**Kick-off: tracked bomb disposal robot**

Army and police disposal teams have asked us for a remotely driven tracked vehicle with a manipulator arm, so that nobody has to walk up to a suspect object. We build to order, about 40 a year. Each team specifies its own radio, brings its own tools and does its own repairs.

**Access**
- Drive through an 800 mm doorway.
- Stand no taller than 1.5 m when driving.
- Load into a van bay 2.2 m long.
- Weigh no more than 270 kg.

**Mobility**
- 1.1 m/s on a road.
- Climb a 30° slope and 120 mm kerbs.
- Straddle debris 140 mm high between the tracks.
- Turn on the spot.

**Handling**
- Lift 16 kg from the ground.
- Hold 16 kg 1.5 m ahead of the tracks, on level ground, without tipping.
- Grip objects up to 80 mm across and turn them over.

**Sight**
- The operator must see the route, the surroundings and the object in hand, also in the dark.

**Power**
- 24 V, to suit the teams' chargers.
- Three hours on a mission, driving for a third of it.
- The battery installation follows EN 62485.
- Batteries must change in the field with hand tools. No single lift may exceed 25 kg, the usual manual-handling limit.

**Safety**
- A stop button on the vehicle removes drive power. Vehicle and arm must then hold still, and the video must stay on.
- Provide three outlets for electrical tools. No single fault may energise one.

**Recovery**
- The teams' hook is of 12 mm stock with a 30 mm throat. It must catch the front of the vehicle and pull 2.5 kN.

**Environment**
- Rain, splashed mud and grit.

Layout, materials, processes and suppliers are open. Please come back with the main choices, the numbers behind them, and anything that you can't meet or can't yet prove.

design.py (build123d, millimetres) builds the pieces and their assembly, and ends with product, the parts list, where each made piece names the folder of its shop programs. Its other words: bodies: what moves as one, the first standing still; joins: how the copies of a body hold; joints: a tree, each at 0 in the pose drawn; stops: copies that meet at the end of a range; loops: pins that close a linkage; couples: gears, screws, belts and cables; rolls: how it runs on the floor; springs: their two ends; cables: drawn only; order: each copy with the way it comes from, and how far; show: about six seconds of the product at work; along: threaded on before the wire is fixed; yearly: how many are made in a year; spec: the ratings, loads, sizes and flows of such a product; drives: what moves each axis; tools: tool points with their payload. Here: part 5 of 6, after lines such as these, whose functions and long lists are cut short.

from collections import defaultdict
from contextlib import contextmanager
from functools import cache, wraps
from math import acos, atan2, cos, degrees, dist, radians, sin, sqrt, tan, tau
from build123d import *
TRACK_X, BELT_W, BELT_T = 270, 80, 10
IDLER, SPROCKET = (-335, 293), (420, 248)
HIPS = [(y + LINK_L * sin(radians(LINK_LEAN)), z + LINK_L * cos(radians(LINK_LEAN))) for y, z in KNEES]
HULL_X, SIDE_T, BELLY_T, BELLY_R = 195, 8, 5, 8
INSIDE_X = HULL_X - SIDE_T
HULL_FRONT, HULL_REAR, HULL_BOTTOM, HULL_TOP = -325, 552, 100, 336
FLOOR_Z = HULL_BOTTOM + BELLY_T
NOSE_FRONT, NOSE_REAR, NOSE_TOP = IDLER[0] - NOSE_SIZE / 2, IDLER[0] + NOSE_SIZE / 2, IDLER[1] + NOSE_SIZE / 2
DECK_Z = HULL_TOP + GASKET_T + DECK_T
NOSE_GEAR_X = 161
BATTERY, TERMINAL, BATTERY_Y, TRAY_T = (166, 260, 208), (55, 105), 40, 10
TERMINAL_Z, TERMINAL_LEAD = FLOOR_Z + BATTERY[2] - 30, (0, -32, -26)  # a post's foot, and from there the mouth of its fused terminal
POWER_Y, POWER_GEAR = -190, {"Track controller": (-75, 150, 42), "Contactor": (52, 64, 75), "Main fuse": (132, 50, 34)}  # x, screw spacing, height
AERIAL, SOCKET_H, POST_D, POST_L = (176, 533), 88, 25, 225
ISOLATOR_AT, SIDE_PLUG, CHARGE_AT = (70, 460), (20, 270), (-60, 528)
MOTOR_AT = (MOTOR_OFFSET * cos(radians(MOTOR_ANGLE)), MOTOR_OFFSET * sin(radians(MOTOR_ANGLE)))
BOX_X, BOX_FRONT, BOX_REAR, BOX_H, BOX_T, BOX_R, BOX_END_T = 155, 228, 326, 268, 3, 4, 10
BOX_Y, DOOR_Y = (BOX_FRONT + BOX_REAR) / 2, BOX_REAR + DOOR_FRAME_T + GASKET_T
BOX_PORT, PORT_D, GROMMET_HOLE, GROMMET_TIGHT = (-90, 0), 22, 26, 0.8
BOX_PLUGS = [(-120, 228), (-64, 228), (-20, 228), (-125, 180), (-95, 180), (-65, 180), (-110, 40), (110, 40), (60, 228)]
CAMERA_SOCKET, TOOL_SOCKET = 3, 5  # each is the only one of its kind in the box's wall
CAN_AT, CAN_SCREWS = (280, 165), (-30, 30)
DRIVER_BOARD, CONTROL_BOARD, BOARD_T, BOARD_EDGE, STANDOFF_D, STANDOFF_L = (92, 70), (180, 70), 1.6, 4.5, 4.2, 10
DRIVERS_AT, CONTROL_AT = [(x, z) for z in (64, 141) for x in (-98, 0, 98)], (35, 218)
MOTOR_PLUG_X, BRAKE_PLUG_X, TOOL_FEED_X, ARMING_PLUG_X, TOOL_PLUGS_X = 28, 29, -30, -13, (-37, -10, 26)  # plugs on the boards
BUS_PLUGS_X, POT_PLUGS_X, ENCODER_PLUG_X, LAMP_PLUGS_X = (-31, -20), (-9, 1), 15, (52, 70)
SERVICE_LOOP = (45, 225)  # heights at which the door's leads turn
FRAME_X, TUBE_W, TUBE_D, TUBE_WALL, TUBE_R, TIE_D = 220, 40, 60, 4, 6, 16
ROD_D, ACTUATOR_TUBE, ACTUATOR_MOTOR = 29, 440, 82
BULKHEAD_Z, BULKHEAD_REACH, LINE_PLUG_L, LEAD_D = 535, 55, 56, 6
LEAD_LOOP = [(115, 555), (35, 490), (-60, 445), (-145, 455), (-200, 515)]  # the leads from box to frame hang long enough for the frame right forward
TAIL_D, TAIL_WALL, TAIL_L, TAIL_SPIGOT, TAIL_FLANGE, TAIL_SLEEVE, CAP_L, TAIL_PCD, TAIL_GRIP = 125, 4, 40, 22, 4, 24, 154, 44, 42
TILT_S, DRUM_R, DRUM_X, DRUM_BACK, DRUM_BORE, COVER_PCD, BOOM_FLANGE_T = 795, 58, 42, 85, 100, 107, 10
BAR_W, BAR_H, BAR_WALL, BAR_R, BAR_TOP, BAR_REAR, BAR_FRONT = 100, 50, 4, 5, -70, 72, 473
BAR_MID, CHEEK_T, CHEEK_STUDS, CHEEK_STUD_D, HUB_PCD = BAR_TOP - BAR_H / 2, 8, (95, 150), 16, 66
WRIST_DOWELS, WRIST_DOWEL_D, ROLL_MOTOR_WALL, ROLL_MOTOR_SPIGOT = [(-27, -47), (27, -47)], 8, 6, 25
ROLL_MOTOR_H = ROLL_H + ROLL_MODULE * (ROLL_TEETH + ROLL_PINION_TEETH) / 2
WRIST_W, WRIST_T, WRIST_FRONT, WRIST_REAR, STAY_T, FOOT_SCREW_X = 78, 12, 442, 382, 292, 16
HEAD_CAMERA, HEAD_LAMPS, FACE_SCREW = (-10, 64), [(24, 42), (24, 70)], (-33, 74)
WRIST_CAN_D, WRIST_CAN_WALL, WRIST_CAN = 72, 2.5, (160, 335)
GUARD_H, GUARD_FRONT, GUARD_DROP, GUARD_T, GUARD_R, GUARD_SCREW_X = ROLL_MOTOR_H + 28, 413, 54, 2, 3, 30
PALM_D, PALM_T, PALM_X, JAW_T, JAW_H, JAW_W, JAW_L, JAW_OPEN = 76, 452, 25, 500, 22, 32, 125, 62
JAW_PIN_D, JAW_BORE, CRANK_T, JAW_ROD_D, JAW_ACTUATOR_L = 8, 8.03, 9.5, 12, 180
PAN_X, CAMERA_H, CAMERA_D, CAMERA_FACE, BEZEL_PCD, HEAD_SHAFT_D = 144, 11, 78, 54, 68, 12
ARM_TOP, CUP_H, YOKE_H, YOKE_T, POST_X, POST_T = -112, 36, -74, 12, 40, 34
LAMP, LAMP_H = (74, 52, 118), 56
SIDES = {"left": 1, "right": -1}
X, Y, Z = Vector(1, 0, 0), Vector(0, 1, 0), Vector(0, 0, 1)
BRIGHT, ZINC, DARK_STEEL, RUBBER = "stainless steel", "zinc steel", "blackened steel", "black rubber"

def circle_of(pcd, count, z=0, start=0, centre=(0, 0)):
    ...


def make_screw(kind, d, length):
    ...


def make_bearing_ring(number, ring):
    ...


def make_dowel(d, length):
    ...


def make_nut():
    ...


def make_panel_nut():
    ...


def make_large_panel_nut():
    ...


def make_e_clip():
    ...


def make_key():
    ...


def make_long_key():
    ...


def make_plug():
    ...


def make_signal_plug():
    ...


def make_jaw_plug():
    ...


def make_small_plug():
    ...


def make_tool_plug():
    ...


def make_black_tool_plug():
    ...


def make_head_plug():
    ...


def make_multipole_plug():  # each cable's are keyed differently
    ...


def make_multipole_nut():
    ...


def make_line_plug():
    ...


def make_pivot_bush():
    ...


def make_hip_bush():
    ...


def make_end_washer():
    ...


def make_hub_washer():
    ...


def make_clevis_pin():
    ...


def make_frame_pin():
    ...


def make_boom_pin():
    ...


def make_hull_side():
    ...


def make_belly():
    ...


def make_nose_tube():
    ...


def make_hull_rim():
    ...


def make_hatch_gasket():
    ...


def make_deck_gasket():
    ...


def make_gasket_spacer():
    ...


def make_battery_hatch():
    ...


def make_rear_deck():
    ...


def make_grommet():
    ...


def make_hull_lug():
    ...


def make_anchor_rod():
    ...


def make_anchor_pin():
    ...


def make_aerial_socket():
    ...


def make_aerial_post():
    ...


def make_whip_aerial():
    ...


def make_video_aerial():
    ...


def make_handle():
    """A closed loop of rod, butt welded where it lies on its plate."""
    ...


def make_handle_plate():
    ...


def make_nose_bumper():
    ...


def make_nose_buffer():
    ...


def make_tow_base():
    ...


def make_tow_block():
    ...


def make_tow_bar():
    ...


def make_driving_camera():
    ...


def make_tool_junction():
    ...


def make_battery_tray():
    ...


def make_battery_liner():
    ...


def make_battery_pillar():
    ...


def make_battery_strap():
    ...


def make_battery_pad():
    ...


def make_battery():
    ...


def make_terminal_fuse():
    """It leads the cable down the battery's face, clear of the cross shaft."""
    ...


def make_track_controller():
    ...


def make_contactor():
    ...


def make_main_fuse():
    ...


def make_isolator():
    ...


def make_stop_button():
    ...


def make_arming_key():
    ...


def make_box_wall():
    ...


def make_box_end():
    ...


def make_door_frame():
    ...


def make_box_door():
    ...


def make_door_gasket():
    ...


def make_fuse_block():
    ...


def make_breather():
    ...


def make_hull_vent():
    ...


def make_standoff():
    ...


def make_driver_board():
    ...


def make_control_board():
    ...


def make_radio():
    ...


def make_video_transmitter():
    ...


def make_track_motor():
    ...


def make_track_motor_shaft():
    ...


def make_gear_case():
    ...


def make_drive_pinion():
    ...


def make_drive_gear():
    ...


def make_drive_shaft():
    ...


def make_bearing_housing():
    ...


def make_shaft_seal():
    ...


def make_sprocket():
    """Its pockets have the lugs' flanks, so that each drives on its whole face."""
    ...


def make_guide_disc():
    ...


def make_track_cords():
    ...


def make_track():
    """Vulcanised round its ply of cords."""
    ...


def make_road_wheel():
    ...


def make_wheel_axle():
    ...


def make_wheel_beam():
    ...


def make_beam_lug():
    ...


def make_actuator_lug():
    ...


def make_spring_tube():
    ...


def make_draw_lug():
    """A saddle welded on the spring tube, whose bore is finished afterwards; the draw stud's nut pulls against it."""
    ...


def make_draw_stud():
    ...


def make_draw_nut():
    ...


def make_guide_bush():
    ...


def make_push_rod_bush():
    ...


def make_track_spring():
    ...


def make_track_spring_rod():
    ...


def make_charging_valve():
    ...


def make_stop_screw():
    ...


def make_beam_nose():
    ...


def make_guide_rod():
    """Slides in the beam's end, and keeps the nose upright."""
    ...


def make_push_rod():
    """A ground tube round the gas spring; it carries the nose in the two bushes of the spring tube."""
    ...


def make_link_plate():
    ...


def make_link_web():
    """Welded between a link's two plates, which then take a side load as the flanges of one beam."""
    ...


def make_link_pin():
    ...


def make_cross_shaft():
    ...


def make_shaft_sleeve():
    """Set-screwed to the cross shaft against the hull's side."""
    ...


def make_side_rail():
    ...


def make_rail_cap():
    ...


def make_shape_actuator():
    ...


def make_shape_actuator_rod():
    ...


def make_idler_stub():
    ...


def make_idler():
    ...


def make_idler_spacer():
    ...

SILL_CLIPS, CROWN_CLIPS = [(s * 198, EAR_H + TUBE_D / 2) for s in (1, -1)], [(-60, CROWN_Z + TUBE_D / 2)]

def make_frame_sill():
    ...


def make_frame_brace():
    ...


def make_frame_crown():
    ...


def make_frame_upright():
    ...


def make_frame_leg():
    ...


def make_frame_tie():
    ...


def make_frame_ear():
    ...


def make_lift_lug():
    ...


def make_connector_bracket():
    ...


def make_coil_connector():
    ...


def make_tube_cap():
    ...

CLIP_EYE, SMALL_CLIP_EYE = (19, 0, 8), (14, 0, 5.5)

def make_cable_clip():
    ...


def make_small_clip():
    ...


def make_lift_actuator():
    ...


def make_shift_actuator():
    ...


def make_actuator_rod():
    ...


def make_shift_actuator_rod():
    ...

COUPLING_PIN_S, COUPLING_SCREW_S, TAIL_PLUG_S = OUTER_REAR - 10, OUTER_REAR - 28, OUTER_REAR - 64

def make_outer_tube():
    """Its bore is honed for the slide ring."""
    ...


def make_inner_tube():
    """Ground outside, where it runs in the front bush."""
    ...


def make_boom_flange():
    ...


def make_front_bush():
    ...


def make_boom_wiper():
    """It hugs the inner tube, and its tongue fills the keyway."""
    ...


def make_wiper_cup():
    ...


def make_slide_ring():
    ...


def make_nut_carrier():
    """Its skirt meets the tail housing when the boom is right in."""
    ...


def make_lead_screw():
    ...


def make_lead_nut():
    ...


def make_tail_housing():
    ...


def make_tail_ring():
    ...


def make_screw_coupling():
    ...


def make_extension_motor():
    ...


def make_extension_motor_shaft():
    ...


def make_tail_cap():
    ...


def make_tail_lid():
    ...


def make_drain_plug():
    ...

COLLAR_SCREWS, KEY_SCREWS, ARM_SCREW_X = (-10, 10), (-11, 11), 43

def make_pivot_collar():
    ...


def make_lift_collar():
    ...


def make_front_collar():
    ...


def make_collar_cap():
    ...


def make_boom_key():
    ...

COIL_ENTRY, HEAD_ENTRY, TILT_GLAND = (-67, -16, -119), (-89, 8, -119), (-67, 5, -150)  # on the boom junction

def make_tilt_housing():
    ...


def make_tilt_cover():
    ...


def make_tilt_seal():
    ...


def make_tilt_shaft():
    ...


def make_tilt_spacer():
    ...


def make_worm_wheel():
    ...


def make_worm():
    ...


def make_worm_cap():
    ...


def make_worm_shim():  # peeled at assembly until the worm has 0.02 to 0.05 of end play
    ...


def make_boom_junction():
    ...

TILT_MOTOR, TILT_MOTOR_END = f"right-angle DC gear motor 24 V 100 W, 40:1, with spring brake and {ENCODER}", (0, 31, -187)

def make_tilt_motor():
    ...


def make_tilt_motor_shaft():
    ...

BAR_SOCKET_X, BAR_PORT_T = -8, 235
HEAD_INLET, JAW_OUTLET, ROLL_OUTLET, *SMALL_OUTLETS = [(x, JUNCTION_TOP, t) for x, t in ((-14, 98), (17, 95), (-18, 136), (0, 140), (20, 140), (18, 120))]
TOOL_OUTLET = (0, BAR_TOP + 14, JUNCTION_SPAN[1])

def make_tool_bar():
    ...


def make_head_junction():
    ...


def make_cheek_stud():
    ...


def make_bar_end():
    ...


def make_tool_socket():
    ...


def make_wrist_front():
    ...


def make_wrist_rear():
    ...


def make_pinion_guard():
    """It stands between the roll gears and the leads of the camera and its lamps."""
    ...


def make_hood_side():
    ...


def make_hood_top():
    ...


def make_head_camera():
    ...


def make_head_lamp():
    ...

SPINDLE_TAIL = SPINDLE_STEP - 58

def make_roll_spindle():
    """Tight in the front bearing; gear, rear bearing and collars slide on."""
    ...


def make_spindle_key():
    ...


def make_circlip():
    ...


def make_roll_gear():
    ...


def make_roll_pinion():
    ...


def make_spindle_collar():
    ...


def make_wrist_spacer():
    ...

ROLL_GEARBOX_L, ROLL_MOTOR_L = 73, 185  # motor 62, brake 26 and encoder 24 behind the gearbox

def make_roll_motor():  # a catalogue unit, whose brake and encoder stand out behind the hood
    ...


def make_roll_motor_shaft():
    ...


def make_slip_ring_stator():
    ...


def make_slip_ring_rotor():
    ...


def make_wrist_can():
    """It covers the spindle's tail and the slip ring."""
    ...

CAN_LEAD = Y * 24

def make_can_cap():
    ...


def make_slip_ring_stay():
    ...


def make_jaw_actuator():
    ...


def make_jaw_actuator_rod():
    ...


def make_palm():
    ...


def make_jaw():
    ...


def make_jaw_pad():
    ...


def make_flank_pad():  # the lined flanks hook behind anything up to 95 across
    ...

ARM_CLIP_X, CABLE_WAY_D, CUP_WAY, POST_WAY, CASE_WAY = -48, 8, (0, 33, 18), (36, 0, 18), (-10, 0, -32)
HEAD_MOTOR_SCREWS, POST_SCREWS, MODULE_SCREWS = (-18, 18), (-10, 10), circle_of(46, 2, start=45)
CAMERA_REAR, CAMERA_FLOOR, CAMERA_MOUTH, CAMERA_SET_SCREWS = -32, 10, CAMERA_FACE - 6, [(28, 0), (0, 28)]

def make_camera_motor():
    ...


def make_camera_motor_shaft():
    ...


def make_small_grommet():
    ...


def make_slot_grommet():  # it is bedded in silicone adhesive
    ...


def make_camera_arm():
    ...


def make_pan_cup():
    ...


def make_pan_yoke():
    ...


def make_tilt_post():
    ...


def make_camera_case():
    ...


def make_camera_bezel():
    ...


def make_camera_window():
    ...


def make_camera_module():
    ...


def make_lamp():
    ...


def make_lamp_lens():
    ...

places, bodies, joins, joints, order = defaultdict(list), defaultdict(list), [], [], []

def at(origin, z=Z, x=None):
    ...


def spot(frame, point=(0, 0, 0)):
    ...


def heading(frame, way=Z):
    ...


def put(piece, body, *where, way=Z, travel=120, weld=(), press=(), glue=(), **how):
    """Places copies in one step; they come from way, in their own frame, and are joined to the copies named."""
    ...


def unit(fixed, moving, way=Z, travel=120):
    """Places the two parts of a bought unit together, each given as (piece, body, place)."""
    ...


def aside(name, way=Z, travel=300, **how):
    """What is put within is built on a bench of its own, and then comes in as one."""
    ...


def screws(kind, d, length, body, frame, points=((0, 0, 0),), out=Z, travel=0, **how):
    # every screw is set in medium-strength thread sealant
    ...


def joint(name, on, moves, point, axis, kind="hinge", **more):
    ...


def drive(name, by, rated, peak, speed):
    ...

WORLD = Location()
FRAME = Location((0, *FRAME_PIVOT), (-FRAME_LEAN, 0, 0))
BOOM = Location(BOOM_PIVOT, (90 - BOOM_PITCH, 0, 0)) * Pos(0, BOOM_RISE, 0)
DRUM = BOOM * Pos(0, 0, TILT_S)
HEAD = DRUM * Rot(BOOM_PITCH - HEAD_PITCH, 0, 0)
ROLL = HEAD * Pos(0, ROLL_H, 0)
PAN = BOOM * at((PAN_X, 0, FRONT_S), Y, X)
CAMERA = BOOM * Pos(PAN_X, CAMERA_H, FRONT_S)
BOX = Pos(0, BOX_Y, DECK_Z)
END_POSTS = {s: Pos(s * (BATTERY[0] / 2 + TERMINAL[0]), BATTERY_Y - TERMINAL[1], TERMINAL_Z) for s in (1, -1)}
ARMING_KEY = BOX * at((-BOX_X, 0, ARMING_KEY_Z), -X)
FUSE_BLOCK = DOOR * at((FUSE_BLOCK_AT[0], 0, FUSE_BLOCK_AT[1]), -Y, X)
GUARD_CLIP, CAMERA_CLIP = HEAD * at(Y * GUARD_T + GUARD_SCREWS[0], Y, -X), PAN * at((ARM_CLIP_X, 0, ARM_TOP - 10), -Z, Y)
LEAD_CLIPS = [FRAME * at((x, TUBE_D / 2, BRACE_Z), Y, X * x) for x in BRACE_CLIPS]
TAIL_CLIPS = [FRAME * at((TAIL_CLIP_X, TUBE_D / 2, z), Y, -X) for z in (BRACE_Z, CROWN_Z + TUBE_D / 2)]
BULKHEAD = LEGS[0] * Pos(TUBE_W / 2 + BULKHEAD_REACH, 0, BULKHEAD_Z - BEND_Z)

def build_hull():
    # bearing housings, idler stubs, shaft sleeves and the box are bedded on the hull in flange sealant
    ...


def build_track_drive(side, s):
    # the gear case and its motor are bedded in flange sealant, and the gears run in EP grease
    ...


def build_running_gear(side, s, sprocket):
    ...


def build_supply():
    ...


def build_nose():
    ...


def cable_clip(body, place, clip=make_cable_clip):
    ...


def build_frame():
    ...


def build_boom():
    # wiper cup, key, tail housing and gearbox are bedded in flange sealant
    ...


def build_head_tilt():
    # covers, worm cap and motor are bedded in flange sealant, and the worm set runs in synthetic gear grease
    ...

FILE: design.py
def build_camera_head():
    # the bezel is bedded on the camera's case in flange sealant
    arm = PAN * Pos(0, 0, ARM_TOP)
    put(make_camera_arm, "boom", arm, way=-Z, travel=30)
    screws("Cap", 6, 20, "boom", arm, [(ARM_SCREW_X - PAN_X, y, -10) for y in COLLAR_SCREWS], -Z)
    cup = put(make_pan_cup, "boom", arm)
    cable_clip("boom", CAMERA_CLIP)
    mount = arm * Location((0, 0, CUP_H), (0, 0, 90))
    pan = unit((make_camera_motor, "boom", mount), (make_camera_motor_shaft, "yoke", mount))
    screws("Cap", 4, 25, "boom", arm, [(x, 0, -10) for x in HEAD_MOTOR_SCREWS], -Z)
    put(make_slot_grommet, "boom", arm * at(CUP_WAY, Y, Z), travel=15, glue=cup)
    yoke, post, shaft = PAN * Pos(0, 0, YOKE_H), CAMERA * at(X * POST_X, X, -Z), CAMERA * at(X * POST_X, -X, -Z)
    with aside("camera head", heading(PAN), 60):
        put(make_pan_yoke, "yoke", yoke)
        upright = put(make_tilt_post, "yoke", post, way=Y)
        screws("Cap", 5, 20, "yoke", yoke, [(POST_X + POST_T / 2, y, 0) for y in POST_SCREWS], -Z)
        tilt = unit((make_camera_motor, "yoke", shaft), (make_camera_motor_shaft, "camera", shaft))
        screws("Button", 4, 12, "yoke", post, [(0, y, POST_T) for y in HEAD_MOTOR_SCREWS])
        put(make_slot_grommet, "yoke", post * at(POST_WAY, X, -Z), glue=upright)
        case = put(make_camera_case, "camera", CAMERA, way=-X)
        screws("Set", 5, 8, "camera", CAMERA, [(x, y, -13) for x, y in CAMERA_SET_SCREWS], -Z, 40)
        put(make_camera_module, "camera", CAMERA * Pos(0, 0, CAMERA_FLOOR))
        screws("Cap", 3, 8, "camera", CAMERA * Pos(0, 0, CAMERA_FLOOR + 3), MODULE_SCREWS, travel=50)
        put(make_small_grommet, "camera", CAMERA * at(CASE_WAY, -Z), press=case)
        mouth = CAMERA * Pos(0, 0, CAMERA_MOUTH)
        with aside("bezel", heading(CAMERA), 40):
            put(make_camera_window, "camera", mouth, way=-Z, glue=put(make_camera_bezel, "camera", mouth))
        screws("Cap", 3, 12, "camera", CAMERA, circle_of(BEZEL_PCD, 6, CAMERA_FACE))
        unit((make_lamp, "camera", CAMERA), (make_lamp_lens, "camera", CAMERA * Pos(0, LAMP_H + LAMP[2] / 2, CAMERA_FACE - 10)), Y)
    screws("Set", 5, 8, "yoke", yoke, [(0, 13, YOKE_T / 2)], Y, 40)
    joint("camera pan", "boom", "yoke", spot(yoke), heading(PAN), range=[-180, 180])
    # the controller allows the whole tilt within 20 of straight ahead and astern; between them it ends at -30 for a negative pan
    # and at +55 for a positive one, where the lamp stays 6 clear of the boom and the head's tilt motor
    joint("camera tilt", "yoke", "camera", spot(shaft), -X, range=[-90, 90])
    drive("camera pan", pan, 3, 4, 30)
    drive("camera tilt", tilt, 3, 4, 20)


build_hull()
sprockets = {side: build_track_drive(side, SIDES[side]) for side in ("right", "left")}
put(make_cross_shaft, "hull", *[at((0, *hip), X) for hip in HIPS], travel=640)
for side, sign in SIDES.items():
    build_running_gear(side, sign, sprockets[side])
build_supply()
build_nose()
build_frame()
build_boom()
build_head_tilt()
build_camera_head()


# ---------------------------------------------------------------- cables
# Rails
#   24 V traction, 100 A: two 12 V 75 Ah batteries in series, with a 150 A fuse on each end post > main fuse > isolator > contactor > track controller, in 25 mm2
#   24 V arm, 40 A: contactor > arm fuse > fuse block in the box, in 6 mm2; from there a 20 A way in 2.5 mm2 to each driver board
#   charge, 10 A: plug on the hull's tail > charge fuse > batteries
#   return: the batteries' minus > track controller > negative bar; every lead but the 25 mm2 ones has its return among its cores
#   24 V logic, 10 A: isolator > logic fuse > control board, in 1 mm2; there 3 A for processor, radio, relays and contactor coil, and beside it a fuse for each lamp circuit
#   12 V, 2 A: the radio's converter > three cameras and the video transmitter, each on a current-limited outlet.  5 V: each board's own converter
# Stop button: in the feed of the contactor's coil on the control board; it drops both drive rails, and the spring brakes close
# Tool circuits: three outlets, each shorted and cut off at both poles by its own relay until it is chosen; they get power only
#   from driver board 4 B, through the arming key, so two processors and the key must agree. Their bayonet plugs outside,
#   and their latched headers on the control board, no two of one size, fit nothing else; the head's is a screened pair
# Each bridge has a plug-in fuse in its supply, which guards both motor leads; its shunt is read through an amplifier, 10 mA a count,
#   and the processor holds the current to the peak listed. Each board fuses its brake at 0.5 A and its encoder supply at 0.25 A
# Encoders: four wires each (24 V, return, a twisted RS-485 pair), to the terminated and clamped encoder port of their driver board
# Loads, rated and peak                       driver or input, fuse              cable
#   track motors 27 and 38 A, brakes, encoders  track controller                   motor cables along the right wall
#   shape actuators 5.3 and 6.6 A, pots         driver board 1, 10 A               through the deck to the plugs in the hull's sides
#   shift actuators 3.7 and 4.5 A, pots         driver board 2, 7 A                lower box plugs
#   lift actuator 6.5 and 8.2 A, pot            driver board 3 A, 10 A             lead through the left clip on the sill
#   extension motor 6.4 and 8.1 A, encoder      driver board 3 B, 10 A             lead up the right leg to the tail plug, 2 x 1 mm2 and 4 signal cores
#   tilt motor 5.3 and 8.4 A, brake, encoder    driver board 4 A and brake, 10 A   large coiled cable, two cores and poles for each lead
#   tool junction, two outlets                  control board, relays 1 and 2      deck lead; fed by driver board 4 B, 2 A
#   tool socket                                 control board, relay 3             large coiled cable; fed likewise
#   jaw actuator 2.4 and 2.7 A, pot             driver board 5 A, 4 A              large coiled cable, and over the slip ring
#   roll motor 1.1 and 1.7 A, brake, encoder    driver board 5 B and brake, 2 A    large coiled cable
#   pan and tilt 0.3 and 0.4 A, encoders        driver board 6, 0.5 A              small coiled cable; the encoders share the port
#   work lamp 0.75 A, head lamps 0.25 A         control board, 1.5 and 0.5 A       small and large coiled cable; switched in the plus lead
#   cameras                                     radio's video switch               deck lead and the two coiled cables
# Large coiled cable, 0.5 mm2 for motors: tilt 4 + 2 + 4, roll 2 + 2 + 4, jaws 2 + 3, lamps 2, camera 4, tool 2 and its screen. It plugs into
#   the boom junction; from there 21 cores and the screen go to the head junction, where each of the head's leads has its own plug
cables = []


def on(body, frame, *points):
    return [(body, spot(frame, p)) for p in points]


def hull(*points):
    return on("hull", WORLD, *points)


def cable(d, route, finish=RUBBER):
    points = [p for _, p in route]
    ways = [(after - before).normalized() for before, after in zip(points[:1] + points, points[1:] + points[-1:])]
    cables.append({"d": d, "finish": finish, "through": [[body, list(p), list(way)] for (body, p), way in zip(route, ways)]})


def coil(first, last, across, turns, *hang):
    """A coiled cord that hangs from one body to another along the points given."""
    spine, route = Edge.make_spline([Vector(p) for p in hang]), []
    for quarter in range(4 * turns + 1):
        along = quarter / (4 * turns)
        ring = at(spine @ along, spine % along, (spine % along).cross(X)) * Rot(0, 0, 90 * quarter)
        route += on(first if along < 0.5 else last, ring, X * across / 2)
    return route


def plugged_lead(before, body, place, after, finish=RUBBER, d=LEAD_D):
    """Two leads that meet in an in-line plug."""
    put(make_line_plug, body, place, way=X, travel=25)
    cable(d, before + on(body, place, Z * -0.6 * LINE_PLUG_L, Z * -0.4 * LINE_PLUG_L, Z * 0), finish)
    cable(d, on(body, place, Z * 0, Z * 0.4 * LINE_PLUG_L, Z * 0.6 * LINE_PLUG_L) + after, finish)


def out_of(body, plug, length=44):
    """The way out of a plug's back."""
    return on(body, plug, Z * length, Z * (length + 8))


def up_through(clip, eye=CLIP_EYE):
    """The way up the frame through a clip."""
    return [("frame", spot(clip, eye) + heading(FRAME) * z) for z in (-35, -10, 10, 35)]


def lead_loop(number, clip, eye=CLIP_EYE, lower=0):
    """The way from a plug in the box's wall to its clip on the frame."""
    first, last = BOX_PLUGS[number][0], spot(clip, eye).X
    return [("hull" if y > -100 else "frame", Vector(first + (last - first) * k / (len(LEAD_LOOP) - 1), y, z - lower)) for k, (y, z) in enumerate(LEAD_LOOP)] + up_through(clip, eye)


def board_plug(centre, u, v):
    """The way in to a plug at (u, v) on a board in the box."""
    return on("hull", Pos(centre[0] + u, DOOR_Y + BOX_T - STANDOFF_L - BOARD_T, DECK_Z + centre[1] + v), Y * -36, Y * -22, Y * -7)


def to_door(d, start, end, finish=RUBBER):
    """A lead to the box's door. It hangs in a loop, so that the door can be laid back on the anchor rod with all its plugs in."""
    first, last = start[-1][1], end[0][1]
    middle, across = min(max((first.X + last.X) / 2, -40), 90), 35 if last.X > first.X else -35
    height = SERVICE_LOOP[(first.Z + last.Z) / 2 < DECK_Z + BOX_H / 2]
    cable(d, start + on("hull", BOX, (middle - across, -18, height), (middle + across, -14, height)) + end, finish)


def inside(number):
    """The back of a plug in the box's wall."""
    return on("hull", Pos(BOX_PLUGS[number][0], BOX_FRONT, DECK_Z + BOX_PLUGS[number][1]), Y * 6, Y * 22)


ENCODER_CHANNELS = [(3, 1), (4, -1), (5, 1), (6, -1), (6, 1)]


def box_plug(number, *channels):
    """Wires a plug in the box's wall to driver channels (board, side), and gives the way out of it."""
    for board, side in channels:
        sensor = ENCODER_PLUG_X if (board, side) in ENCODER_CHANNELS else POT_PLUGS_X[side > 0]
        for u, v in ((MOTOR_PLUG_X * side, 28), (sensor, -30)):
            to_door(4, inside(number), board_plug(DRIVERS_AT[board - 1], u, v))
    return on("hull", Pos(BOX_PLUGS[number][0], BOX_FRONT, DECK_Z + BOX_PLUGS[number][1]), Y * -44, Y * -70)

def wire_supply():
    post_x, post_z, red = BATTERY[0] / 2 + TERMINAL[0], FLOOR_Z + BATTERY[2] - 20, "red rubber"
    rear, wall = BATTERY_Y + TERMINAL[1] + 8, INSIDE_X - 10
    plus, minus = (out_of("hull", post * at(TERMINAL_LEAD, -Z), 0) for post in END_POSTS.values())
    controller, contactor, fuses = (Pos(x, POWER_Y, FLOOR_Z + TRAY_T + height) for x, _, height in POWER_GEAR.values())
    into = lambda top, x, y=0: on("hull", top, (x, y, 40), (x, y, 0))
    aft = lambda s, z: hull(*[(s * wall, y, z) for y in (-110, -95, 175, 190)])
    port = lambda x, y: on("hull", BOX * Pos(*BOX_PORT), *[(x, y, z) for z in (-35, -15, 20, 35)])
    isolator = lambda x: hull((100 + x, 300, 262), (ISOLATOR_AT[0] + x, ISOLATOR_AT[1] - 40, 262), (ISOLATOR_AT[0] + x, ISOLATOR_AT[1], DECK_Z - 44))
    link = [(post_x, rear, post_z), (post_x - 10, 180, post_z), (80, 198, 268)]
    cable(9, hull(*link, *[(-x, y, z) for x, y, z in reversed(link)]))
    cable(9, plus + hull((post_x, -125, 220)) + into(fuses, 8, 30), red)
    cable(9, into(fuses, -8, 30)[::-1] + aft(1, 215) + isolator(5), red)
    cable(9, into(contactor, 12)[::-1] + aft(1, 240) + isolator(-5), red)
    cable(9, into(contactor, -12)[::-1] + hull((5, POWER_Y, 258)) + into(controller, 45), red)
    cable(9, minus + hull((-110, -125, 222)) + into(controller, 0, 30))
    for y in (-25, 0):
        cable(4, into(contactor, 12, y / 2 - 10)[::-1] + hull((95, POWER_Y + y, 250)) + into(fuses, -8, y), red)
    motor_z = SPROCKET[1] + MOTOR_AT[1]
    cable(12, into(controller, -50, 30)[::-1] + aft(-1, 190) + hull((-150, 260, motor_z), (-80, SPROCKET[0] + MOTOR_AT[0] - 42, motor_z)))
    cable(12, into(controller, -30, 30)[::-1] + aft(-1, 160) + hull((-90, 270, 122), (40, 370, 122), (80, 420, 130), (80, SPROCKET[0] - MOTOR_AT[0] - 30, motor_z - 30)))
    to_door(9, into(fuses, 8, -25)[::-1] + aft(1, 190) + hull((40, 262, 255)) + port(5, 0), on("hull", FUSE_BLOCK, (0, -30, 55), (0, -12, 26)), red)
    cable(5, into(controller, 25, -25)[::-1] + hull((40, POWER_Y - 45, 235)) + into(fuses, 0, -36))
    cable(6, into(fuses, 8, 15)[::-1] + aft(1, 160) + hull((20, 275, 250), (-40, 400, 275), (CHARGE_AT[0], CHARGE_AT[1] - 25, 290), (*CHARGE_AT, HULL_TOP - 6)))
    for way, centre in enumerate(DRIVERS_AT):
        cable(6, on("hull", FUSE_BLOCK, (8 * way - 20, 10, 26), (8 * way - 20, 5, 44)) + board_plug(centre, 0, 28), red)
    to_door(4, into(fuses, 8)[::-1] + aft(1, 175) + hull((40, 250, 245)) + port(0, 8), board_plug(CONTROL_AT, -72, 28), red)
    to_door(4, into(contactor, -12, 18)[::-1] + aft(-1, 235) + port(-6, 5), board_plug(CONTROL_AT, -61, -30))
    to_door(4, into(controller, -50, -20)[::-1] + aft(-1, 220) + port(-8, 0), board_plug(CONTROL_AT, 44, 28))
    to_door(4, on("hull", BOX * Pos(*BOX_PORT, BOX_H), Z * -40, Z * -60), board_plug(CONTROL_AT, -74, -30))
    cable(3, board_plug(CONTROL_AT, 57, 28)[::-1] + board_plug(DRIVERS_AT[-1], BUS_PLUGS_X[1], -30))
    for a, b in zip(DRIVERS_AT, DRIVERS_AT[1:]):
        cable(3, board_plug(a, BUS_PLUGS_X[1], -30)[::-1] + board_plug(b, BUS_PLUGS_X[0], -30))
    for (side, s), case in zip(SIDES.items(), places["Shape actuator"]):
        y, z = SIDE_PLUG
        to_door(4, hull((s * (HULL_X - 6), y, z), (s * (wall - 4), y + 18, z), (s * (wall - 4), y + 30, z), (s * (wall - 4), 175, z), (s * (wall - 4), 190, z - 4)) + port(3 * s - 3, -6.5 - 1.5 * s),
                board_plug(DRIVERS_AT[0], MOTOR_PLUG_X * s, 28))
        cable(3, board_plug(DRIVERS_AT[0], MOTOR_PLUG_X * s, 28)[::-1] + board_plug(DRIVERS_AT[0], POT_PLUGS_X[s > 0], -30))
        cable(LEAD_D, hull((s * (HULL_X + 44), y, z), (s * (TRACK_X - 6), y, z + 22), (s * TRACK_X, y - 35, z + 35)) + on(f"{side} shape case", case, (0, 48, 185), (0, 44, 161)))


def wire_deck():
    lift, deck, sill = places["Lift actuator"][0], DECK_Z + 8, (SILL_CLIPS[0][0] - CLIP_EYE[0], -TUBE_D / 2 - CLIP_EYE[2])
    for (side, s), case in zip(SIDES.items(), places["Shift actuator"]):
        body = f"{side} shift case"
        plugged_lead(box_plug(7 if s > 0 else 6, (2, s)) + hull((s * 165, 140, 440), (s * 215, 160, 492)), body, case * at((ACTUATOR_MOTOR + 15, 0, 245), X, Z),
                     on(body, case, (ACTUATOR_MOTOR + 70, 0, 224), (ACTUATOR_MOTOR + 25, 0, 200), (ACTUATOR_MOTOR, 0, 181)))
    for s, way_out in ((1, box_plug(TOOL_SOCKET)), (-1, box_plug(CAMERA_SOCKET))):
        cable(5, way_out + hull((s * 90, 20, deck + 20), (s * 92, -40, deck), (s * 100, -240, deck), (s * 110, -305, deck), (s * (NOSE_GEAR_X - 25), IDLER[0], NOSE_TOP + 44)))
    plugged_lead(box_plug(4, (3, -1)) + hull((40, 20, deck + 20), (48, -40, deck), (70, -230, deck)) + on("frame", FRAME, (110, -45, 12), (*sill, 52), (*sill, 82)),
                 "lift case", lift * Pos(134, 0, 95), on("lift case", lift, (130, 0, 185), (105, 0, 208), (ACTUATOR_MOTOR, 0, 181)), "grey rubber")
    x, z = BOX_PLUGS[8]
    cable(6, box_plug(8) + on("hull", BOX, (x, -140, BOX_H + 12), (x, -47, BOX_H + 12)))
    for number, u, v in ((8, 72, 28), (0, LAMP_PLUGS_X[1], -30), (1, LAMP_PLUGS_X[0], -30)):
        to_door(4, inside(number), board_plug(CONTROL_AT, u, v))
    for camera_x, camera_z in (BOX_PLUGS[number] for number in (0, 1, CAMERA_SOCKET)):
        cable(3, on("hull", Pos(0, BOX_FRONT, DECK_Z), (camera_x, 6, camera_z), (camera_x + 16, 26, camera_z), (camera_x + 50, 26, camera_z), (x - 16, 26, z), (x, 6, z)))
    can, mast = Pos(BOX_X + 25, CAN_AT[0], DECK_Z + CAN_AT[1]), HULL_TOP + SOCKET_H - 40 + POST_L
    cable(5, on("hull", BOX, (110, -15, BOX_H + 12), (160, -15, BOX_H + 12)) + on("hull", can, Z * 80, Z * 52))
    cable(5, on("hull", BOX, (90, 47, BOX_H + 18), (95, 100, BOX_H + 24)) + hull((125, 500, mast - 30), (AERIAL[0] - 10, AERIAL[1] - 10, mast)))
    cable(5, on("hull", can, Z * -52, (0, 30, -80)) + hull((140, 430, 450), (-110, 500, 520), (12 - AERIAL[0], AERIAL[1], mast)))


def wire_tools():
    cable(4, board_plug(DRIVERS_AT[3], MOTOR_PLUG_X, 28)[::-1] + board_plug(CONTROL_AT, TOOL_FEED_X, 28))
    to_door(4, on("hull", ARMING_KEY, Z * -31, Z * -50), board_plug(CONTROL_AT, ARMING_PLUG_X, 28))
    for number, u in zip((TOOL_SOCKET, TOOL_SOCKET, 0), TOOL_PLUGS_X):
        to_door(4, inside(number), board_plug(CONTROL_AT, u, -30))


def wire_arm():
    for centre in DRIVERS_AT[3:5]:
        to_door(3, inside(0), board_plug(centre, BRAKE_PLUG_X, -30))
    cable(6, box_plug(2, (3, 1)) + lead_loop(2, TAIL_CLIPS[0], SMALL_CLIP_EYE, 15) + up_through(TAIL_CLIPS[1], SMALL_CLIP_EYE)  # a second loop lets the boom go right down
          + on("frame", FRAME, (-94, 66, 690), (-86, 98, 655)) + on("boom", BOOM, (-40, -190, TAIL_PLUG_S + 55), (-10, -185, TAIL_PLUG_S + 10), (0, -TAIL_D / 2 - 70, TAIL_PLUG_S), (0, -TAIL_D / 2 - 44, TAIL_PLUG_S)))
    cable(4, on("boom", BOOM * Pos(0, -TAIL_D / 2, TAIL_PLUG_S), Y * 6, (0, 18, -6), (0, 22, -21)))

    crown = (CROWN_CLIPS[0][0] - CLIP_EYE[0], -TUBE_D / 2 - CLIP_EYE[2])
    large = coil("frame", "inner boom", 62, 38, (-75, -285, 955), (-66, -340, 872), (-62, -450, 786), (-52, -570, 766), (-51, -670, 804), (-46, -760, 880), (-35, -830, 971), (-17, -870, 1053))
    cable(12, box_plug(0, (4, -1), (5, -1), (5, 1)) + lead_loop(0, LEAD_CLIPS[0])
          + on("frame", FRAME, (-134, 42, 480), (-135, 30, 600), (-132, -25, 680), (-95, -45, 685), *[(*crown, z) for z in (650, 638, 618, 604)])
          + large + out_of("inner boom", DRUM * at(COIL_ENTRY, -Y))[::-1])

    cable(8, box_plug(1, (6, -1), (6, 1)) + lead_loop(1, LEAD_CLIPS[1]) + on("frame", FRAME, (130, 42, 480))
          + on("frame", BULKHEAD, (-10, 55, 70), (0, 30, 125), (0, 0, 100), (0, 0, 80)))
    cable(4, on("frame", BULKHEAD, (17, 0, 52), (35, 0, 58), (60, 0, 55), (61, 0, 38), (50, 0, 23)))  # the lanyard of the branch's cap
    small = coil("frame", "boom", 44, 50, (222, -245, 850), (226, -305, 825), (218, -385, 838), (202, -490, 893), (189, -580, 979), (180, -622, 1040))
    grip = on("boom", CAMERA_CLIP * Pos(CLIP_EYE), Y * 30, Y * 10, Y * -10)
    cable(8, on("frame", BULKHEAD, Z * -62, (0, -4, -88)) + small + grip)
    slack = grip[-1:] + on("boom", PAN * Pos(ARM_CLIP_X, 0, ARM_TOP), (-28, 40, -14), (-10, 80, 5))
    arm = PAN * Pos(0, 0, ARM_TOP)
    plugged_lead(slack, "boom", arm * at((-14, 100, 8), X, -Z), on("boom", arm, (34, 84, 14)) + on("boom", arm * Pos(CUP_WAY), (8, 30, 0), Y * 8, Y * -5), d=4)
    plugged_lead(slack, "boom", arm * at((-60, 128, 8), Y, -Z),
                 on("boom", arm, (-40, 178, 22)) + on("yoke", CAMERA * Pos(POST_X + POST_WAY[2], 0, -POST_WAY[0]), (-55, -75, -130), (-10, -25, -95), Z * -25, Z * -8, Z * 8), d=4)
    cable(4, slack + on("camera", CAMERA * Pos(CASE_WAY), (-20, -85, -140), (0, -20, -110), Z * -25, Z * -8, Z * (CAMERA_FLOOR - CAMERA_REAR)))
    cable(6, slack + on("camera", CAMERA, (-35, -70, -130), (-62, 10, -40), (-68, 95, 5), (-58, 122, 15), (-LAMP[0] / 2, 125, 18)))


def wire_head():
    outlet = lambda entry, length=44: out_of("head", HEAD * at(entry, Y), length)
    plugged_lead(out_of("inner boom", DRUM * at(TILT_GLAND, -Z), 12) + on("inner boom", DRUM, (-58, -25, -192), (-20, -62, -180), (25, -52, -135), (50, -18, -100)), "inner boom", DRUM * at((55, 70, -95), Y, X),
                 on("inner boom", DRUM, (40, 128, -115), (5, 122, -200)) + on("inner boom", DRUM * Pos(0, DRUM_R, 0) * Pos(TILT_MOTOR_END), (5, 4, -30), Z * 0))
    cable(9, out_of("inner boom", DRUM * at(HEAD_ENTRY, -X)) + on("inner boom", DRUM, (-172, 0, -82), (-155, -10, -15))
          + on("head", HEAD, (-112, 15, 50), (-55, 46, 92)) + outlet(HEAD_INLET)[::-1])
    cable(4, outlet(JAW_OUTLET) + on("head", HEAD, (12, 27, 114)) + on("head", ROLL * Pos(CAN_LEAD), *[Z * t for t in (WRIST_CAN[0] - 14, WRIST_CAN[0] - 3, WRIST_CAN[0] + 8, SPINDLE_TAIL)]))
    motor_end = WRIST_REAR - ROLL_MOTOR_WALL - ROLL_MOTOR_L
    cable(4, outlet(ROLL_OUTLET) + on("head", HEAD, (-12, ROLL_MOTOR_H - 10, 150), (0, ROLL_MOTOR_H, motor_end - 12), (0, ROLL_MOTOR_H, motor_end)))
    for entry, (x, y), stem, (u, v, _) in zip(SMALL_OUTLETS, [HEAD_CAMERA, *HEAD_LAMPS], (18, 16, 16), circle_of(3.6, 3, start=180)):  # tied along the roll motor, and clipped on the guard
        eye_x, eye_h = GUARD_SCREW_X - SMALL_CLIP_EYE[0] + u, GUARD_H + GUARD_T + SMALL_CLIP_EYE[2] + v
        bundle = [(10 + u, 72 + v, t) for t in (200, 280)] + [(eye_x, eye_h, t) for t in (350, 366, 386, 394)]
        down = [((eye_x + x) / 2, eye_h - 1, GUARD_FRONT + 1), (x, y + 8, GUARD_FRONT + 5), (x, y, WRIST_FRONT - stem)]
        cable(3, outlet(entry, 30) + on("head", HEAD, (14 + u, 50 + v, 155), *bundle, *down))
    cable(3, out_of("head", HEAD * Pos(TOOL_OUTLET)) + on("head", HEAD, (0, BAR_TOP + 8, BAR_PORT_T - 8), (0, BAR_TOP - 12, BAR_PORT_T + 5), (BAR_SOCKET_X, BAR_MID, 300), (BAR_SOCKET_X, BAR_MID, BAR_FRONT - 4)))
    cable(3, on("gripper", ROLL * Pos(0, 0, SPINDLE_TAIL), (13, 0, 0), (17, 0, -14), (7, 0, -25), (-3, 0, -14), (0, 0, 2), (0, 0, 30), (0, 0, PALM_T - JAW_ACTUATOR_L - SPINDLE_TAIL)))


wire_supply()
wire_deck()
wire_tools()
wire_arm()
wire_head()

if __name__ == "__main__":
    assembly = Compound(children=[
        *[place * make_belly() for place in places["Belly"]],  # Belly
        *[place * make_battery_tray() for place in places["Battery tray"]],  # Battery tray
        *[place * make_nose_tube() for place in places["Nose tube"]],  # Nose tube
        *[place * make_hull_side() for place in places["Hull side"]],  # Hull side
        *[place * make_hull_rim() for place in places["Hull rim"]],  # Hull rim
        *[place * make_anchor_rod() for place in places["Anchor rod"]],  # Anchor rod
        *[place * make_aerial_socket() for place in places["Aerial socket"]],  # Aerial socket
        *[place * make_hull_lug() for place in places["Hull lug"]],  # Hull lug
        *[place * make_gear_case() for place in places["Gear case"]],  # Gear case
        *[place * make_track_motor() for place in places["Track motor"]],  # Track motor
        *[place * make_track_motor_shaft() for place in places["Track motor shaft"]],  # Track motor shaft
        *[place * make_screw("Cap", 6, 20) for place in places["Cap screw M6x20"]],  # Cap screw M6x20
        *[place * make_drive_pinion() for place in places["Drive pinion"]],  # Drive pinion
        *[place * make_dowel(6, 16) for place in places["Dowel 6x16"]],  # Dowel 6x16
        *[place * make_bearing_housing() for place in places["Bearing housing"]],  # Bearing housing
        *[place * make_shaft_seal() for place in places["Shaft seal"]],  # Shaft seal
        *[place * make_bearing_ring(6206, "outer") for place in places["Bearing 6206 outer"]],  # Bearing 6206 outer
        *[place * make_bearing_ring(6206, "inner") for place in places["Bearing 6206 inner"]],  # Bearing 6206 inner
        *[place * make_drive_shaft() for place in places["Drive shaft"]],  # Drive shaft
        *[place * make_key() for place in places["Key"]],  # Key
        *[place * make_drive_gear() for place in places["Drive gear"]],  # Drive gear
        *[place * make_bearing_ring(6205, "outer") for place in places["Bearing 6205 outer"]],  # Bearing 6205 outer
        *[place * make_bearing_ring(6205, "inner") for place in places["Bearing 6205 inner"]],  # Bearing 6205 inner
        *[place * make_screw("Cap", 6, 30) for place in places["Cap screw M6x30"]],  # Cap screw M6x30
        *[place * make_long_key() for place in places["Long key"]],  # Long key
        *[place * make_sprocket() for place in places["Sprocket"]],  # Sprocket
        *[place * make_guide_disc() for place in places["Guide disc"]],  # Guide disc
        *[place * make_hub_washer() for place in places["Hub washer"]],  # Hub washer
        *[place * make_screw("Button", 8, 16) for place in places["Button screw M8x16"]],  # Button screw M8x16
        *[place * make_cross_shaft() for place in places["Cross shaft"]],  # Cross shaft
        *[place * make_track() for place in places["Track"]],  # Track
        *[place * make_shaft_sleeve() for place in places["Shaft sleeve"]],  # Shaft sleeve
        *[place * make_screw("Set", 6, 8) for place in places["Set screw M6x8"]],  # Set screw M6x8
        *[place * make_plug() for place in places["Plug"]],  # Plug
        *[place * make_hull_vent() for place in places["Hull vent"]],  # Hull vent
        *[place * make_idler_stub() for place in places["Idler stub"]],  # Idler stub
        *[place * make_screw("Cap", 8, 16) for place in places["Cap screw M8x16"]],  # Cap screw M8x16
        *[place * make_wheel_beam() for place in places["Wheel beam"]],  # Wheel beam
        *[place * make_beam_lug() for place in places["Beam lug"]],  # Beam lug
        *[place * make_actuator_lug() for place in places["Actuator lug"]],  # Actuator lug
        *[place * make_spring_tube() for place in places["Spring tube"]],  # Spring tube
        *[place * make_pivot_bush() for place in places["Pivot bush"]],  # Pivot bush
        *[place * make_guide_bush() for place in places["Guide bush"]],  # Guide bush
        *[place * make_push_rod_bush() for place in places["Push rod bush"]],  # Push rod bush
        *[place * make_beam_nose() for place in places["Beam nose"]],  # Beam nose
        *[place * make_guide_rod() for place in places["Guide rod"]],  # Guide rod
        *[place * make_push_rod() for place in places["Push rod"]],  # Push rod
        *[place * make_track_spring() for place in places["Track spring"]],  # Track spring
        *[place * make_track_spring_rod() for place in places["Track spring rod"]],  # Track spring rod
        *[place * make_charging_valve() for place in places["Charging valve"]],  # Charging valve
        *[place * make_stop_screw() for place in places["Stop screw"]],  # Stop screw
        *[place * make_draw_lug() for place in places["Draw lug"]],  # Draw lug
        *[place * make_draw_stud() for place in places["Draw stud"]],  # Draw stud
        *[place * make_draw_nut() for place in places["Draw nut"]],  # Draw nut
        *[place * make_bearing_ring(6202, "outer") for place in places["Bearing 6202 outer"]],  # Bearing 6202 outer
        *[place * make_bearing_ring(6202, "inner") for place in places["Bearing 6202 inner"]],  # Bearing 6202 inner
        *[place * make_wheel_axle() for place in places["Wheel axle"]],  # Wheel axle
        *[place * make_road_wheel() for place in places["Road wheel"]],  # Road wheel
        *[place * make_end_washer() for place in places["End washer"]],  # End washer
        *[place * make_shape_actuator() for place in places["Shape actuator"]],  # Shape actuator
        *[place * make_shape_actuator_rod() for place in places["Shape actuator rod"]],  # Shape actuator rod
        *[place * make_clevis_pin() for place in places["Clevis pin"]],  # Clevis pin
        *[place * make_e_clip() for place in places["E-clip"]],  # E-clip
        *[place * make_link_pin() for place in places["Link pin"]],  # Link pin
        *[place * make_link_plate() for place in places["Link plate"]],  # Link plate
        *[place * make_link_web() for place in places["Link web"]],  # Link web
        *[place * make_hip_bush() for place in places["Hip bush"]],  # Hip bush
        *[place * make_idler() for place in places["Idler"]],  # Idler
        *[place * make_bearing_ring(6004, "outer") for place in places["Bearing 6004 outer"]],  # Bearing 6004 outer
        *[place * make_bearing_ring(6004, "inner") for place in places["Bearing 6004 inner"]],  # Bearing 6004 inner
        *[place * make_idler_spacer() for place in places["Idler spacer"]],  # Idler spacer
        *[place * make_track_cords() for place in places["Track cords"]],  # Track cords
        *[place * make_side_rail() for place in places["Side rail"]],  # Side rail
        *[place * make_rail_cap() for place in places["Rail cap"]],  # Rail cap
        *[place * make_screw("Cap", 8, 20) for place in places["Cap screw M8x20"]],  # Cap screw M8x20
        *[place * make_track_controller() for place in places["Track controller"]],  # Track controller
        *[place * make_screw("Cap", 5, 12) for place in places["Cap screw M5x12"]],  # Cap screw M5x12
        *[place * make_contactor() for place in places["Contactor"]],  # Contactor
        *[place * make_main_fuse() for place in places["Main fuse"]],  # Main fuse
        *[place * make_battery_liner() for place in places["Battery liner"]],  # Battery liner
        *[place * make_battery() for place in places["Battery"]],  # Battery
        *[place * make_terminal_fuse() for place in places["Terminal fuse"]],  # Terminal fuse
        *[place * make_battery_pillar() for place in places["Battery pillar"]],  # Battery pillar
        *[place * make_battery_strap() for place in places["Battery strap"]],  # Battery strap
        *[place * make_battery_pad() for place in places["Battery pad"]],  # Battery pad
        *[place * make_hatch_gasket() for place in places["Hatch gasket"]],  # Hatch gasket
        *[place * make_gasket_spacer() for place in places["Gasket spacer"]],  # Gasket spacer
        *[place * make_battery_hatch() for place in places["Battery hatch"]],  # Battery hatch
        *[place * make_screw("Button", 5, 12) for place in places["Button screw M5x12"]],  # Button screw M5x12
        *[place * make_deck_gasket() for place in places["Deck gasket"]],  # Deck gasket
        *[place * make_box_wall() for place in places["Box wall"]],  # Box wall
        *[place * make_box_end() for place in places["Box end"]],  # Box end
        *[place * make_door_frame() for place in places["Door frame"]],  # Door frame
        *[place * make_rear_deck() for place in places["Rear deck"]],  # Rear deck
        *[place * make_grommet() for place in places["Grommet"]],  # Grommet
        *[place * make_screw("Button", 6, 12) for place in places["Button screw M6x12"]],  # Button screw M6x12
        *[place * make_isolator() for place in places["Isolator"]],  # Isolator
        *[place * make_large_panel_nut() for place in places["Large panel nut"]],  # Large panel nut
        *[place * make_radio() for place in places["Radio"]],  # Radio
        *[place * make_multipole_plug() for place in places["Multipole plug"]],  # Multipole plug
        *[place * make_multipole_nut() for place in places["Multipole nut"]],  # Multipole nut
        *[place * make_signal_plug() for place in places["Signal plug"]],  # Signal plug
        *[place * make_tool_plug() for place in places["Tool plug"]],  # Tool plug
        *[place * make_panel_nut() for place in places["Panel nut"]],  # Panel nut
        *[place * make_arming_key() for place in places["Arming key"]],  # Arming key
        *[place * make_breather() for place in places["Breather"]],  # Breather
        *[place * make_stop_button() for place in places["Stop button"]],  # Stop button
        *[place * make_video_transmitter() for place in places["Video transmitter"]],  # Video transmitter
        *[place * make_screw("Button", 4, 12) for place in places["Button screw M4x12"]],  # Button screw M4x12
        *[place * make_nut() for place in places["Nut"]],  # Nut
        *[place * make_door_gasket() for place in places["Door gasket"]],  # Door gasket
        *[place * make_box_door() for place in places["Box door"]],  # Box door
        *[place * make_standoff() for place in places["Standoff"]],  # Standoff
        *[place * make_fuse_block() for place in places["Fuse block"]],  # Fuse block
        *[place * make_driver_board() for place in places["Driver board"]],  # Driver board
        *[place * make_control_board() for place in places["Control board"]],  # Control board
        *[place * make_screw("Cap", 3, 8) for place in places["Cap screw M3x8"]],  # Cap screw M3x8
        *[place * make_aerial_post() for place in places["Aerial post"]],  # Aerial post
        *[place * make_whip_aerial() for place in places["Whip aerial"]],  # Whip aerial
        *[place * make_video_aerial() for place in places["Video aerial"]],  # Video aerial
        *[place * make_handle_plate() for place in places["Handle plate"]],  # Handle plate
        *[place * make_handle() for place in places["Handle"]],  # Handle
        *[place * make_screw("Button", 6, 10) for place in places["Button screw M6x10"]],  # Button screw M6x10
        *[place * make_nose_bumper() for place in places["Nose bumper"]],  # Nose bumper
        *[place * make_screw("Cap", 6, 25) for place in places["Cap screw M6x25"]],  # Cap screw M6x25
        *[place * make_tool_junction() for place in places["Tool junction"]],  # Tool junction
        *[place * make_screw("Cap", 4, 10) for place in places["Cap screw M4x10"]],  # Cap screw M4x10
        *[place * make_driving_camera() for place in places["Driving camera"]],  # Driving camera
        *[place * make_nose_buffer() for place in places["Nose buffer"]],  # Nose buffer
        *[place * make_tow_base() for place in places["Tow base"]],  # Tow base
        *[place * make_tow_bar() for place in places["Tow bar"]],  # Tow bar
        *[place * make_tow_block() for place in places["Tow block"]],  # Tow block
        *[place * make_screw("Cap", 6, 50) for place in places["Cap screw M6x50"]],  # Cap screw M6x50
        *[place * make_frame_sill() for place in places["Frame sill"]],  # Frame sill
        *[place * make_frame_upright() for place in places["Frame upright"]],  # Frame upright
        *[place * make_frame_brace() for place in places["Frame brace"]],  # Frame brace
        *[place * make_frame_leg() for place in places["Frame leg"]],  # Frame leg
        *[place * make_frame_tie() for place in places["Frame tie"]],  # Frame tie
        *[place * make_frame_crown() for place in places["Frame crown"]],  # Frame crown
        *[place * make_connector_bracket() for place in places["Connector bracket"]],  # Connector bracket
        *[place * make_lift_lug() for place in places["Lift lug"]],  # Lift lug
        *[place * make_frame_ear() for place in places["Frame ear"]],  # Frame ear
        *[place * make_tube_cap() for place in places["Tube cap"]],  # Tube cap
        *[place * make_coil_connector() for place in places["Coil connector"]],  # Coil connector
        *[place * make_cable_clip() for place in places["Cable clip"]],  # Cable clip
        *[place * make_screw("Cap", 4, 6) for place in places["Cap screw M4x6"]],  # Cap screw M4x6
        *[place * make_frame_pin() for place in places["Frame pin"]],  # Frame pin
        *[place * make_anchor_pin() for place in places["Anchor pin"]],  # Anchor pin
        *[place * make_shift_actuator() for place in places["Shift actuator"]],  # Shift actuator
        *[place * make_shift_actuator_rod() for place in places["Shift actuator rod"]],  # Shift actuator rod
        *[place * make_outer_tube() for place in places["Outer tube"]],  # Outer tube
        *[place * make_pivot_collar() for place in places["Pivot collar"]],  # Pivot collar
        *[place * make_collar_cap() for place in places["Collar cap"]],  # Collar cap
        *[place * make_dowel(8, 14) for place in places["Dowel 8x14"]],  # Dowel 8x14
        *[place * make_screw("Cap", 6, 40) for place in places["Cap screw M6x40"]],  # Cap screw M6x40
        *[place * make_lift_collar() for place in places["Lift collar"]],  # Lift collar
        *[place * make_front_collar() for place in places["Front collar"]],  # Front collar
        *[place * make_inner_tube() for place in places["Inner tube"]],  # Inner tube
        *[place * make_boom_flange() for place in places["Boom flange"]],  # Boom flange
        *[place * make_wiper_cup() for place in places["Wiper cup"]],  # Wiper cup
        *[place * make_boom_wiper() for place in places["Boom wiper"]],  # Boom wiper
        *[place * make_front_bush() for place in places["Front bush"]],  # Front bush
        *[place * make_nut_carrier() for place in places["Nut carrier"]],  # Nut carrier
        *[place * make_slide_ring() for place in places["Slide ring"]],  # Slide ring
        *[place * make_lead_nut() for place in places["Lead nut"]],  # Lead nut
        *[place * make_lead_screw() for place in places["Lead screw"]],  # Lead screw
        *[place * make_screw("Cap", 5, 20) for place in places["Cap screw M5x20"]],  # Cap screw M5x20
        *[place * make_dowel(8, 16) for place in places["Dowel 8x16"]],  # Dowel 8x16
        *[place * make_screw("Button", 4, 6) for place in places["Button screw M4x6"]],  # Button screw M4x6
        *[place * make_boom_key() for place in places["Boom key"]],  # Boom key
        *[place * make_tail_housing() for place in places["Tail housing"]],  # Tail housing
        *[place * make_bearing_ring(6001, "outer") for place in places["Bearing 6001 outer"]],  # Bearing 6001 outer
        *[place * make_bearing_ring(6001, "inner") for place in places["Bearing 6001 inner"]],  # Bearing 6001 inner
        *[place * make_screw_coupling() for place in places["Screw coupling"]],  # Screw coupling
        *[place * make_dowel(4, 24) for place in places["Dowel 4x24"]],  # Dowel 4x24
        *[place * make_extension_motor() for place in places["Extension motor"]],  # Extension motor
        *[place * make_extension_motor_shaft() for place in places["Extension motor shaft"]],  # Extension motor shaft
        *[place * make_screw("Cap", 4, 50) for place in places["Cap screw M4x50"]],  # Cap screw M4x50
        *[place * make_screw("Cap", 4, 12) for place in places["Cap screw M4x12"]],  # Cap screw M4x12
        *[place * make_screw("Set", 5, 8) for place in places["Set screw M5x8"]],  # Set screw M5x8
        *[place * make_tail_cap() for place in places["Tail cap"]],  # Tail cap
        *[place * make_tail_lid() for place in places["Tail lid"]],  # Tail lid
        *[place * make_screw("Set", 8, 8) for place in places["Set screw M8x8"]],  # Set screw M8x8
        *[place * make_tail_ring() for place in places["Tail ring"]],  # Tail ring
        *[place * make_drain_plug() for place in places["Drain plug"]],  # Drain plug
        *[place * make_boom_pin() for place in places["Boom pin"]],  # Boom pin
        *[place * make_lift_actuator() for place in places["Lift actuator"]],  # Lift actuator
        *[place * make_actuator_rod() for place in places["Actuator rod"]],  # Actuator rod
        *[place * make_tilt_housing() for place in places["Tilt housing"]],  # Tilt housing
        *[place * make_tilt_shaft() for place in places["Tilt shaft"]],  # Tilt shaft
        *[place * make_worm_wheel() for place in places["Worm wheel"]],  # Worm wheel
        *[place * make_tilt_spacer() for place in places["Tilt spacer"]],  # Tilt spacer
        *[place * make_tilt_cover() for place in places["Tilt cover"]],  # Tilt cover
        *[place * make_bearing_ring(6005, "outer") for place in places["Bearing 6005 outer"]],  # Bearing 6005 outer
        *[place * make_bearing_ring(6005, "inner") for place in places["Bearing 6005 inner"]],  # Bearing 6005 inner
        *[place * make_tilt_seal() for place in places["Tilt seal"]],  # Tilt seal
        *[place * make_screw("Cap", 3, 12) for place in places["Cap screw M3x12"]],  # Cap screw M3x12
        *[place * make_worm() for place in places["Worm"]],  # Worm
        *[place * make_bearing_ring(7203, "outer") for place in places["Bearing 7203 outer"]],  # Bearing 7203 outer
        *[place * make_bearing_ring(7203, "inner") for place in places["Bearing 7203 inner"]],  # Bearing 7203 inner
        *[place * make_worm_cap() for place in places["Worm cap"]],  # Worm cap
        *[place * make_worm_shim() for place in places["Worm shim"]],  # Worm shim
        *[place * make_tilt_motor() for place in places["Tilt motor"]],  # Tilt motor
        *[place * make_tilt_motor_shaft() for place in places["Tilt motor shaft"]],  # Tilt motor shaft
        *[place * make_boom_junction() for place in places["Boom junction"]],  # Boom junction

        *[place * make_head_plug() for place in places["Head plug"]],  # Head plug
        *[place * make_screw("Cap", 8, 25) for place in places["Cap screw M8x25"]],  # Cap screw M8x25
        *[place * make_tool_bar() for place in places["Tool bar"]],  # Tool bar
        *[place * make_cheek_stud() for place in places["Cheek stud"]],  # Cheek stud
        *[place * make_bar_end() for place in places["Bar end"]],  # Bar end
        *[place * make_head_junction() for place in places["Head junction"]],  # Head junction
        *[place * make_small_plug() for place in places["Small plug"]],  # Small plug
        *[place * make_tool_socket() for place in places["Tool socket"]],  # Tool socket
        *[place * make_roll_spindle() for place in places["Roll spindle"]],  # Roll spindle
        *[place * make_wrist_front() for place in places["Wrist front"]],  # Wrist front
        *[place * make_bearing_ring(6809, "outer") for place in places["Bearing 6809 outer"]],  # Bearing 6809 outer
        *[place * make_bearing_ring(6809, "inner") for place in places["Bearing 6809 inner"]],  # Bearing 6809 inner
        *[place * make_dowel(8, 70) for place in places["Dowel 8x70"]],  # Dowel 8x70
        *[place * make_wrist_spacer() for place in places["Wrist spacer"]],  # Wrist spacer
        *[place * make_spindle_key() for place in places["Spindle key"]],  # Spindle key
        *[place * make_roll_gear() for place in places["Roll gear"]],  # Roll gear
        *[place * make_screw("Set", 5, 6) for place in places["Set screw M5x6"]],  # Set screw M5x6
        *[place * make_spindle_collar() for place in places["Spindle collar"]],  # Spindle collar
        *[place * make_wrist_rear() for place in places["Wrist rear"]],  # Wrist rear
        *[place * make_roll_motor() for place in places["Roll motor"]],  # Roll motor
        *[place * make_roll_motor_shaft() for place in places["Roll motor shaft"]],  # Roll motor shaft
        *[place * make_roll_pinion() for place in places["Roll pinion"]],  # Roll pinion
        *[place * make_circlip() for place in places["Circlip"]],  # Circlip
        *[place * make_screw("Cap", 6, 16) for place in places["Cap screw M6x16"]],  # Cap screw M6x16
        *[place * make_slip_ring_stator() for place in places["Slip ring stator"]],  # Slip ring stator
        *[place * make_slip_ring_rotor() for place in places["Slip ring rotor"]],  # Slip ring rotor
        *[place * make_screw("Set", 4, 6) for place in places["Set screw M4x6"]],  # Set screw M4x6
        *[place * make_slip_ring_stay() for place in places["Slip ring stay"]],  # Slip ring stay
        *[place * make_wrist_can() for place in places["Wrist can"]],  # Wrist can
        *[place * make_can_cap() for place in places["Can cap"]],  # Can cap
        *[place * make_pinion_guard() for place in places["Pinion guard"]],  # Pinion guard
        *[place * make_small_clip() for place in places["Small clip"]],  # Small clip
        *[place * make_head_camera() for place in places["Head camera"]],  # Head camera
        *[place * make_head_lamp() for place in places["Head lamp"]],  # Head lamp
        *[place * make_black_tool_plug() for place in places["Black tool plug"]],  # Black tool plug
        *[place * make_jaw_plug() for place in places["Jaw plug"]],  # Jaw plug
        *[place * make_hood_top() for place in places["Hood top"]],  # Hood top
        *[place * make_hood_side() for place in places["Hood side"]],  # Hood side
        *[place * make_screw("Button", 4, 8) for place in places["Button screw M4x8"]],  # Button screw M4x8
        *[place * make_palm() for place in places["Palm"]],  # Palm
        *[place * make_jaw_actuator() for place in places["Jaw actuator"]],  # Jaw actuator
        *[place * make_jaw_actuator_rod() for place in places["Jaw actuator rod"]],  # Jaw actuator rod
        *[place * make_jaw() for place in places["Jaw"]],  # Jaw
        *[place * make_jaw_pad() for place in places["Jaw pad"]],  # Jaw pad
        *[place * make_flank_pad() for place in places["Flank pad"]],  # Flank pad
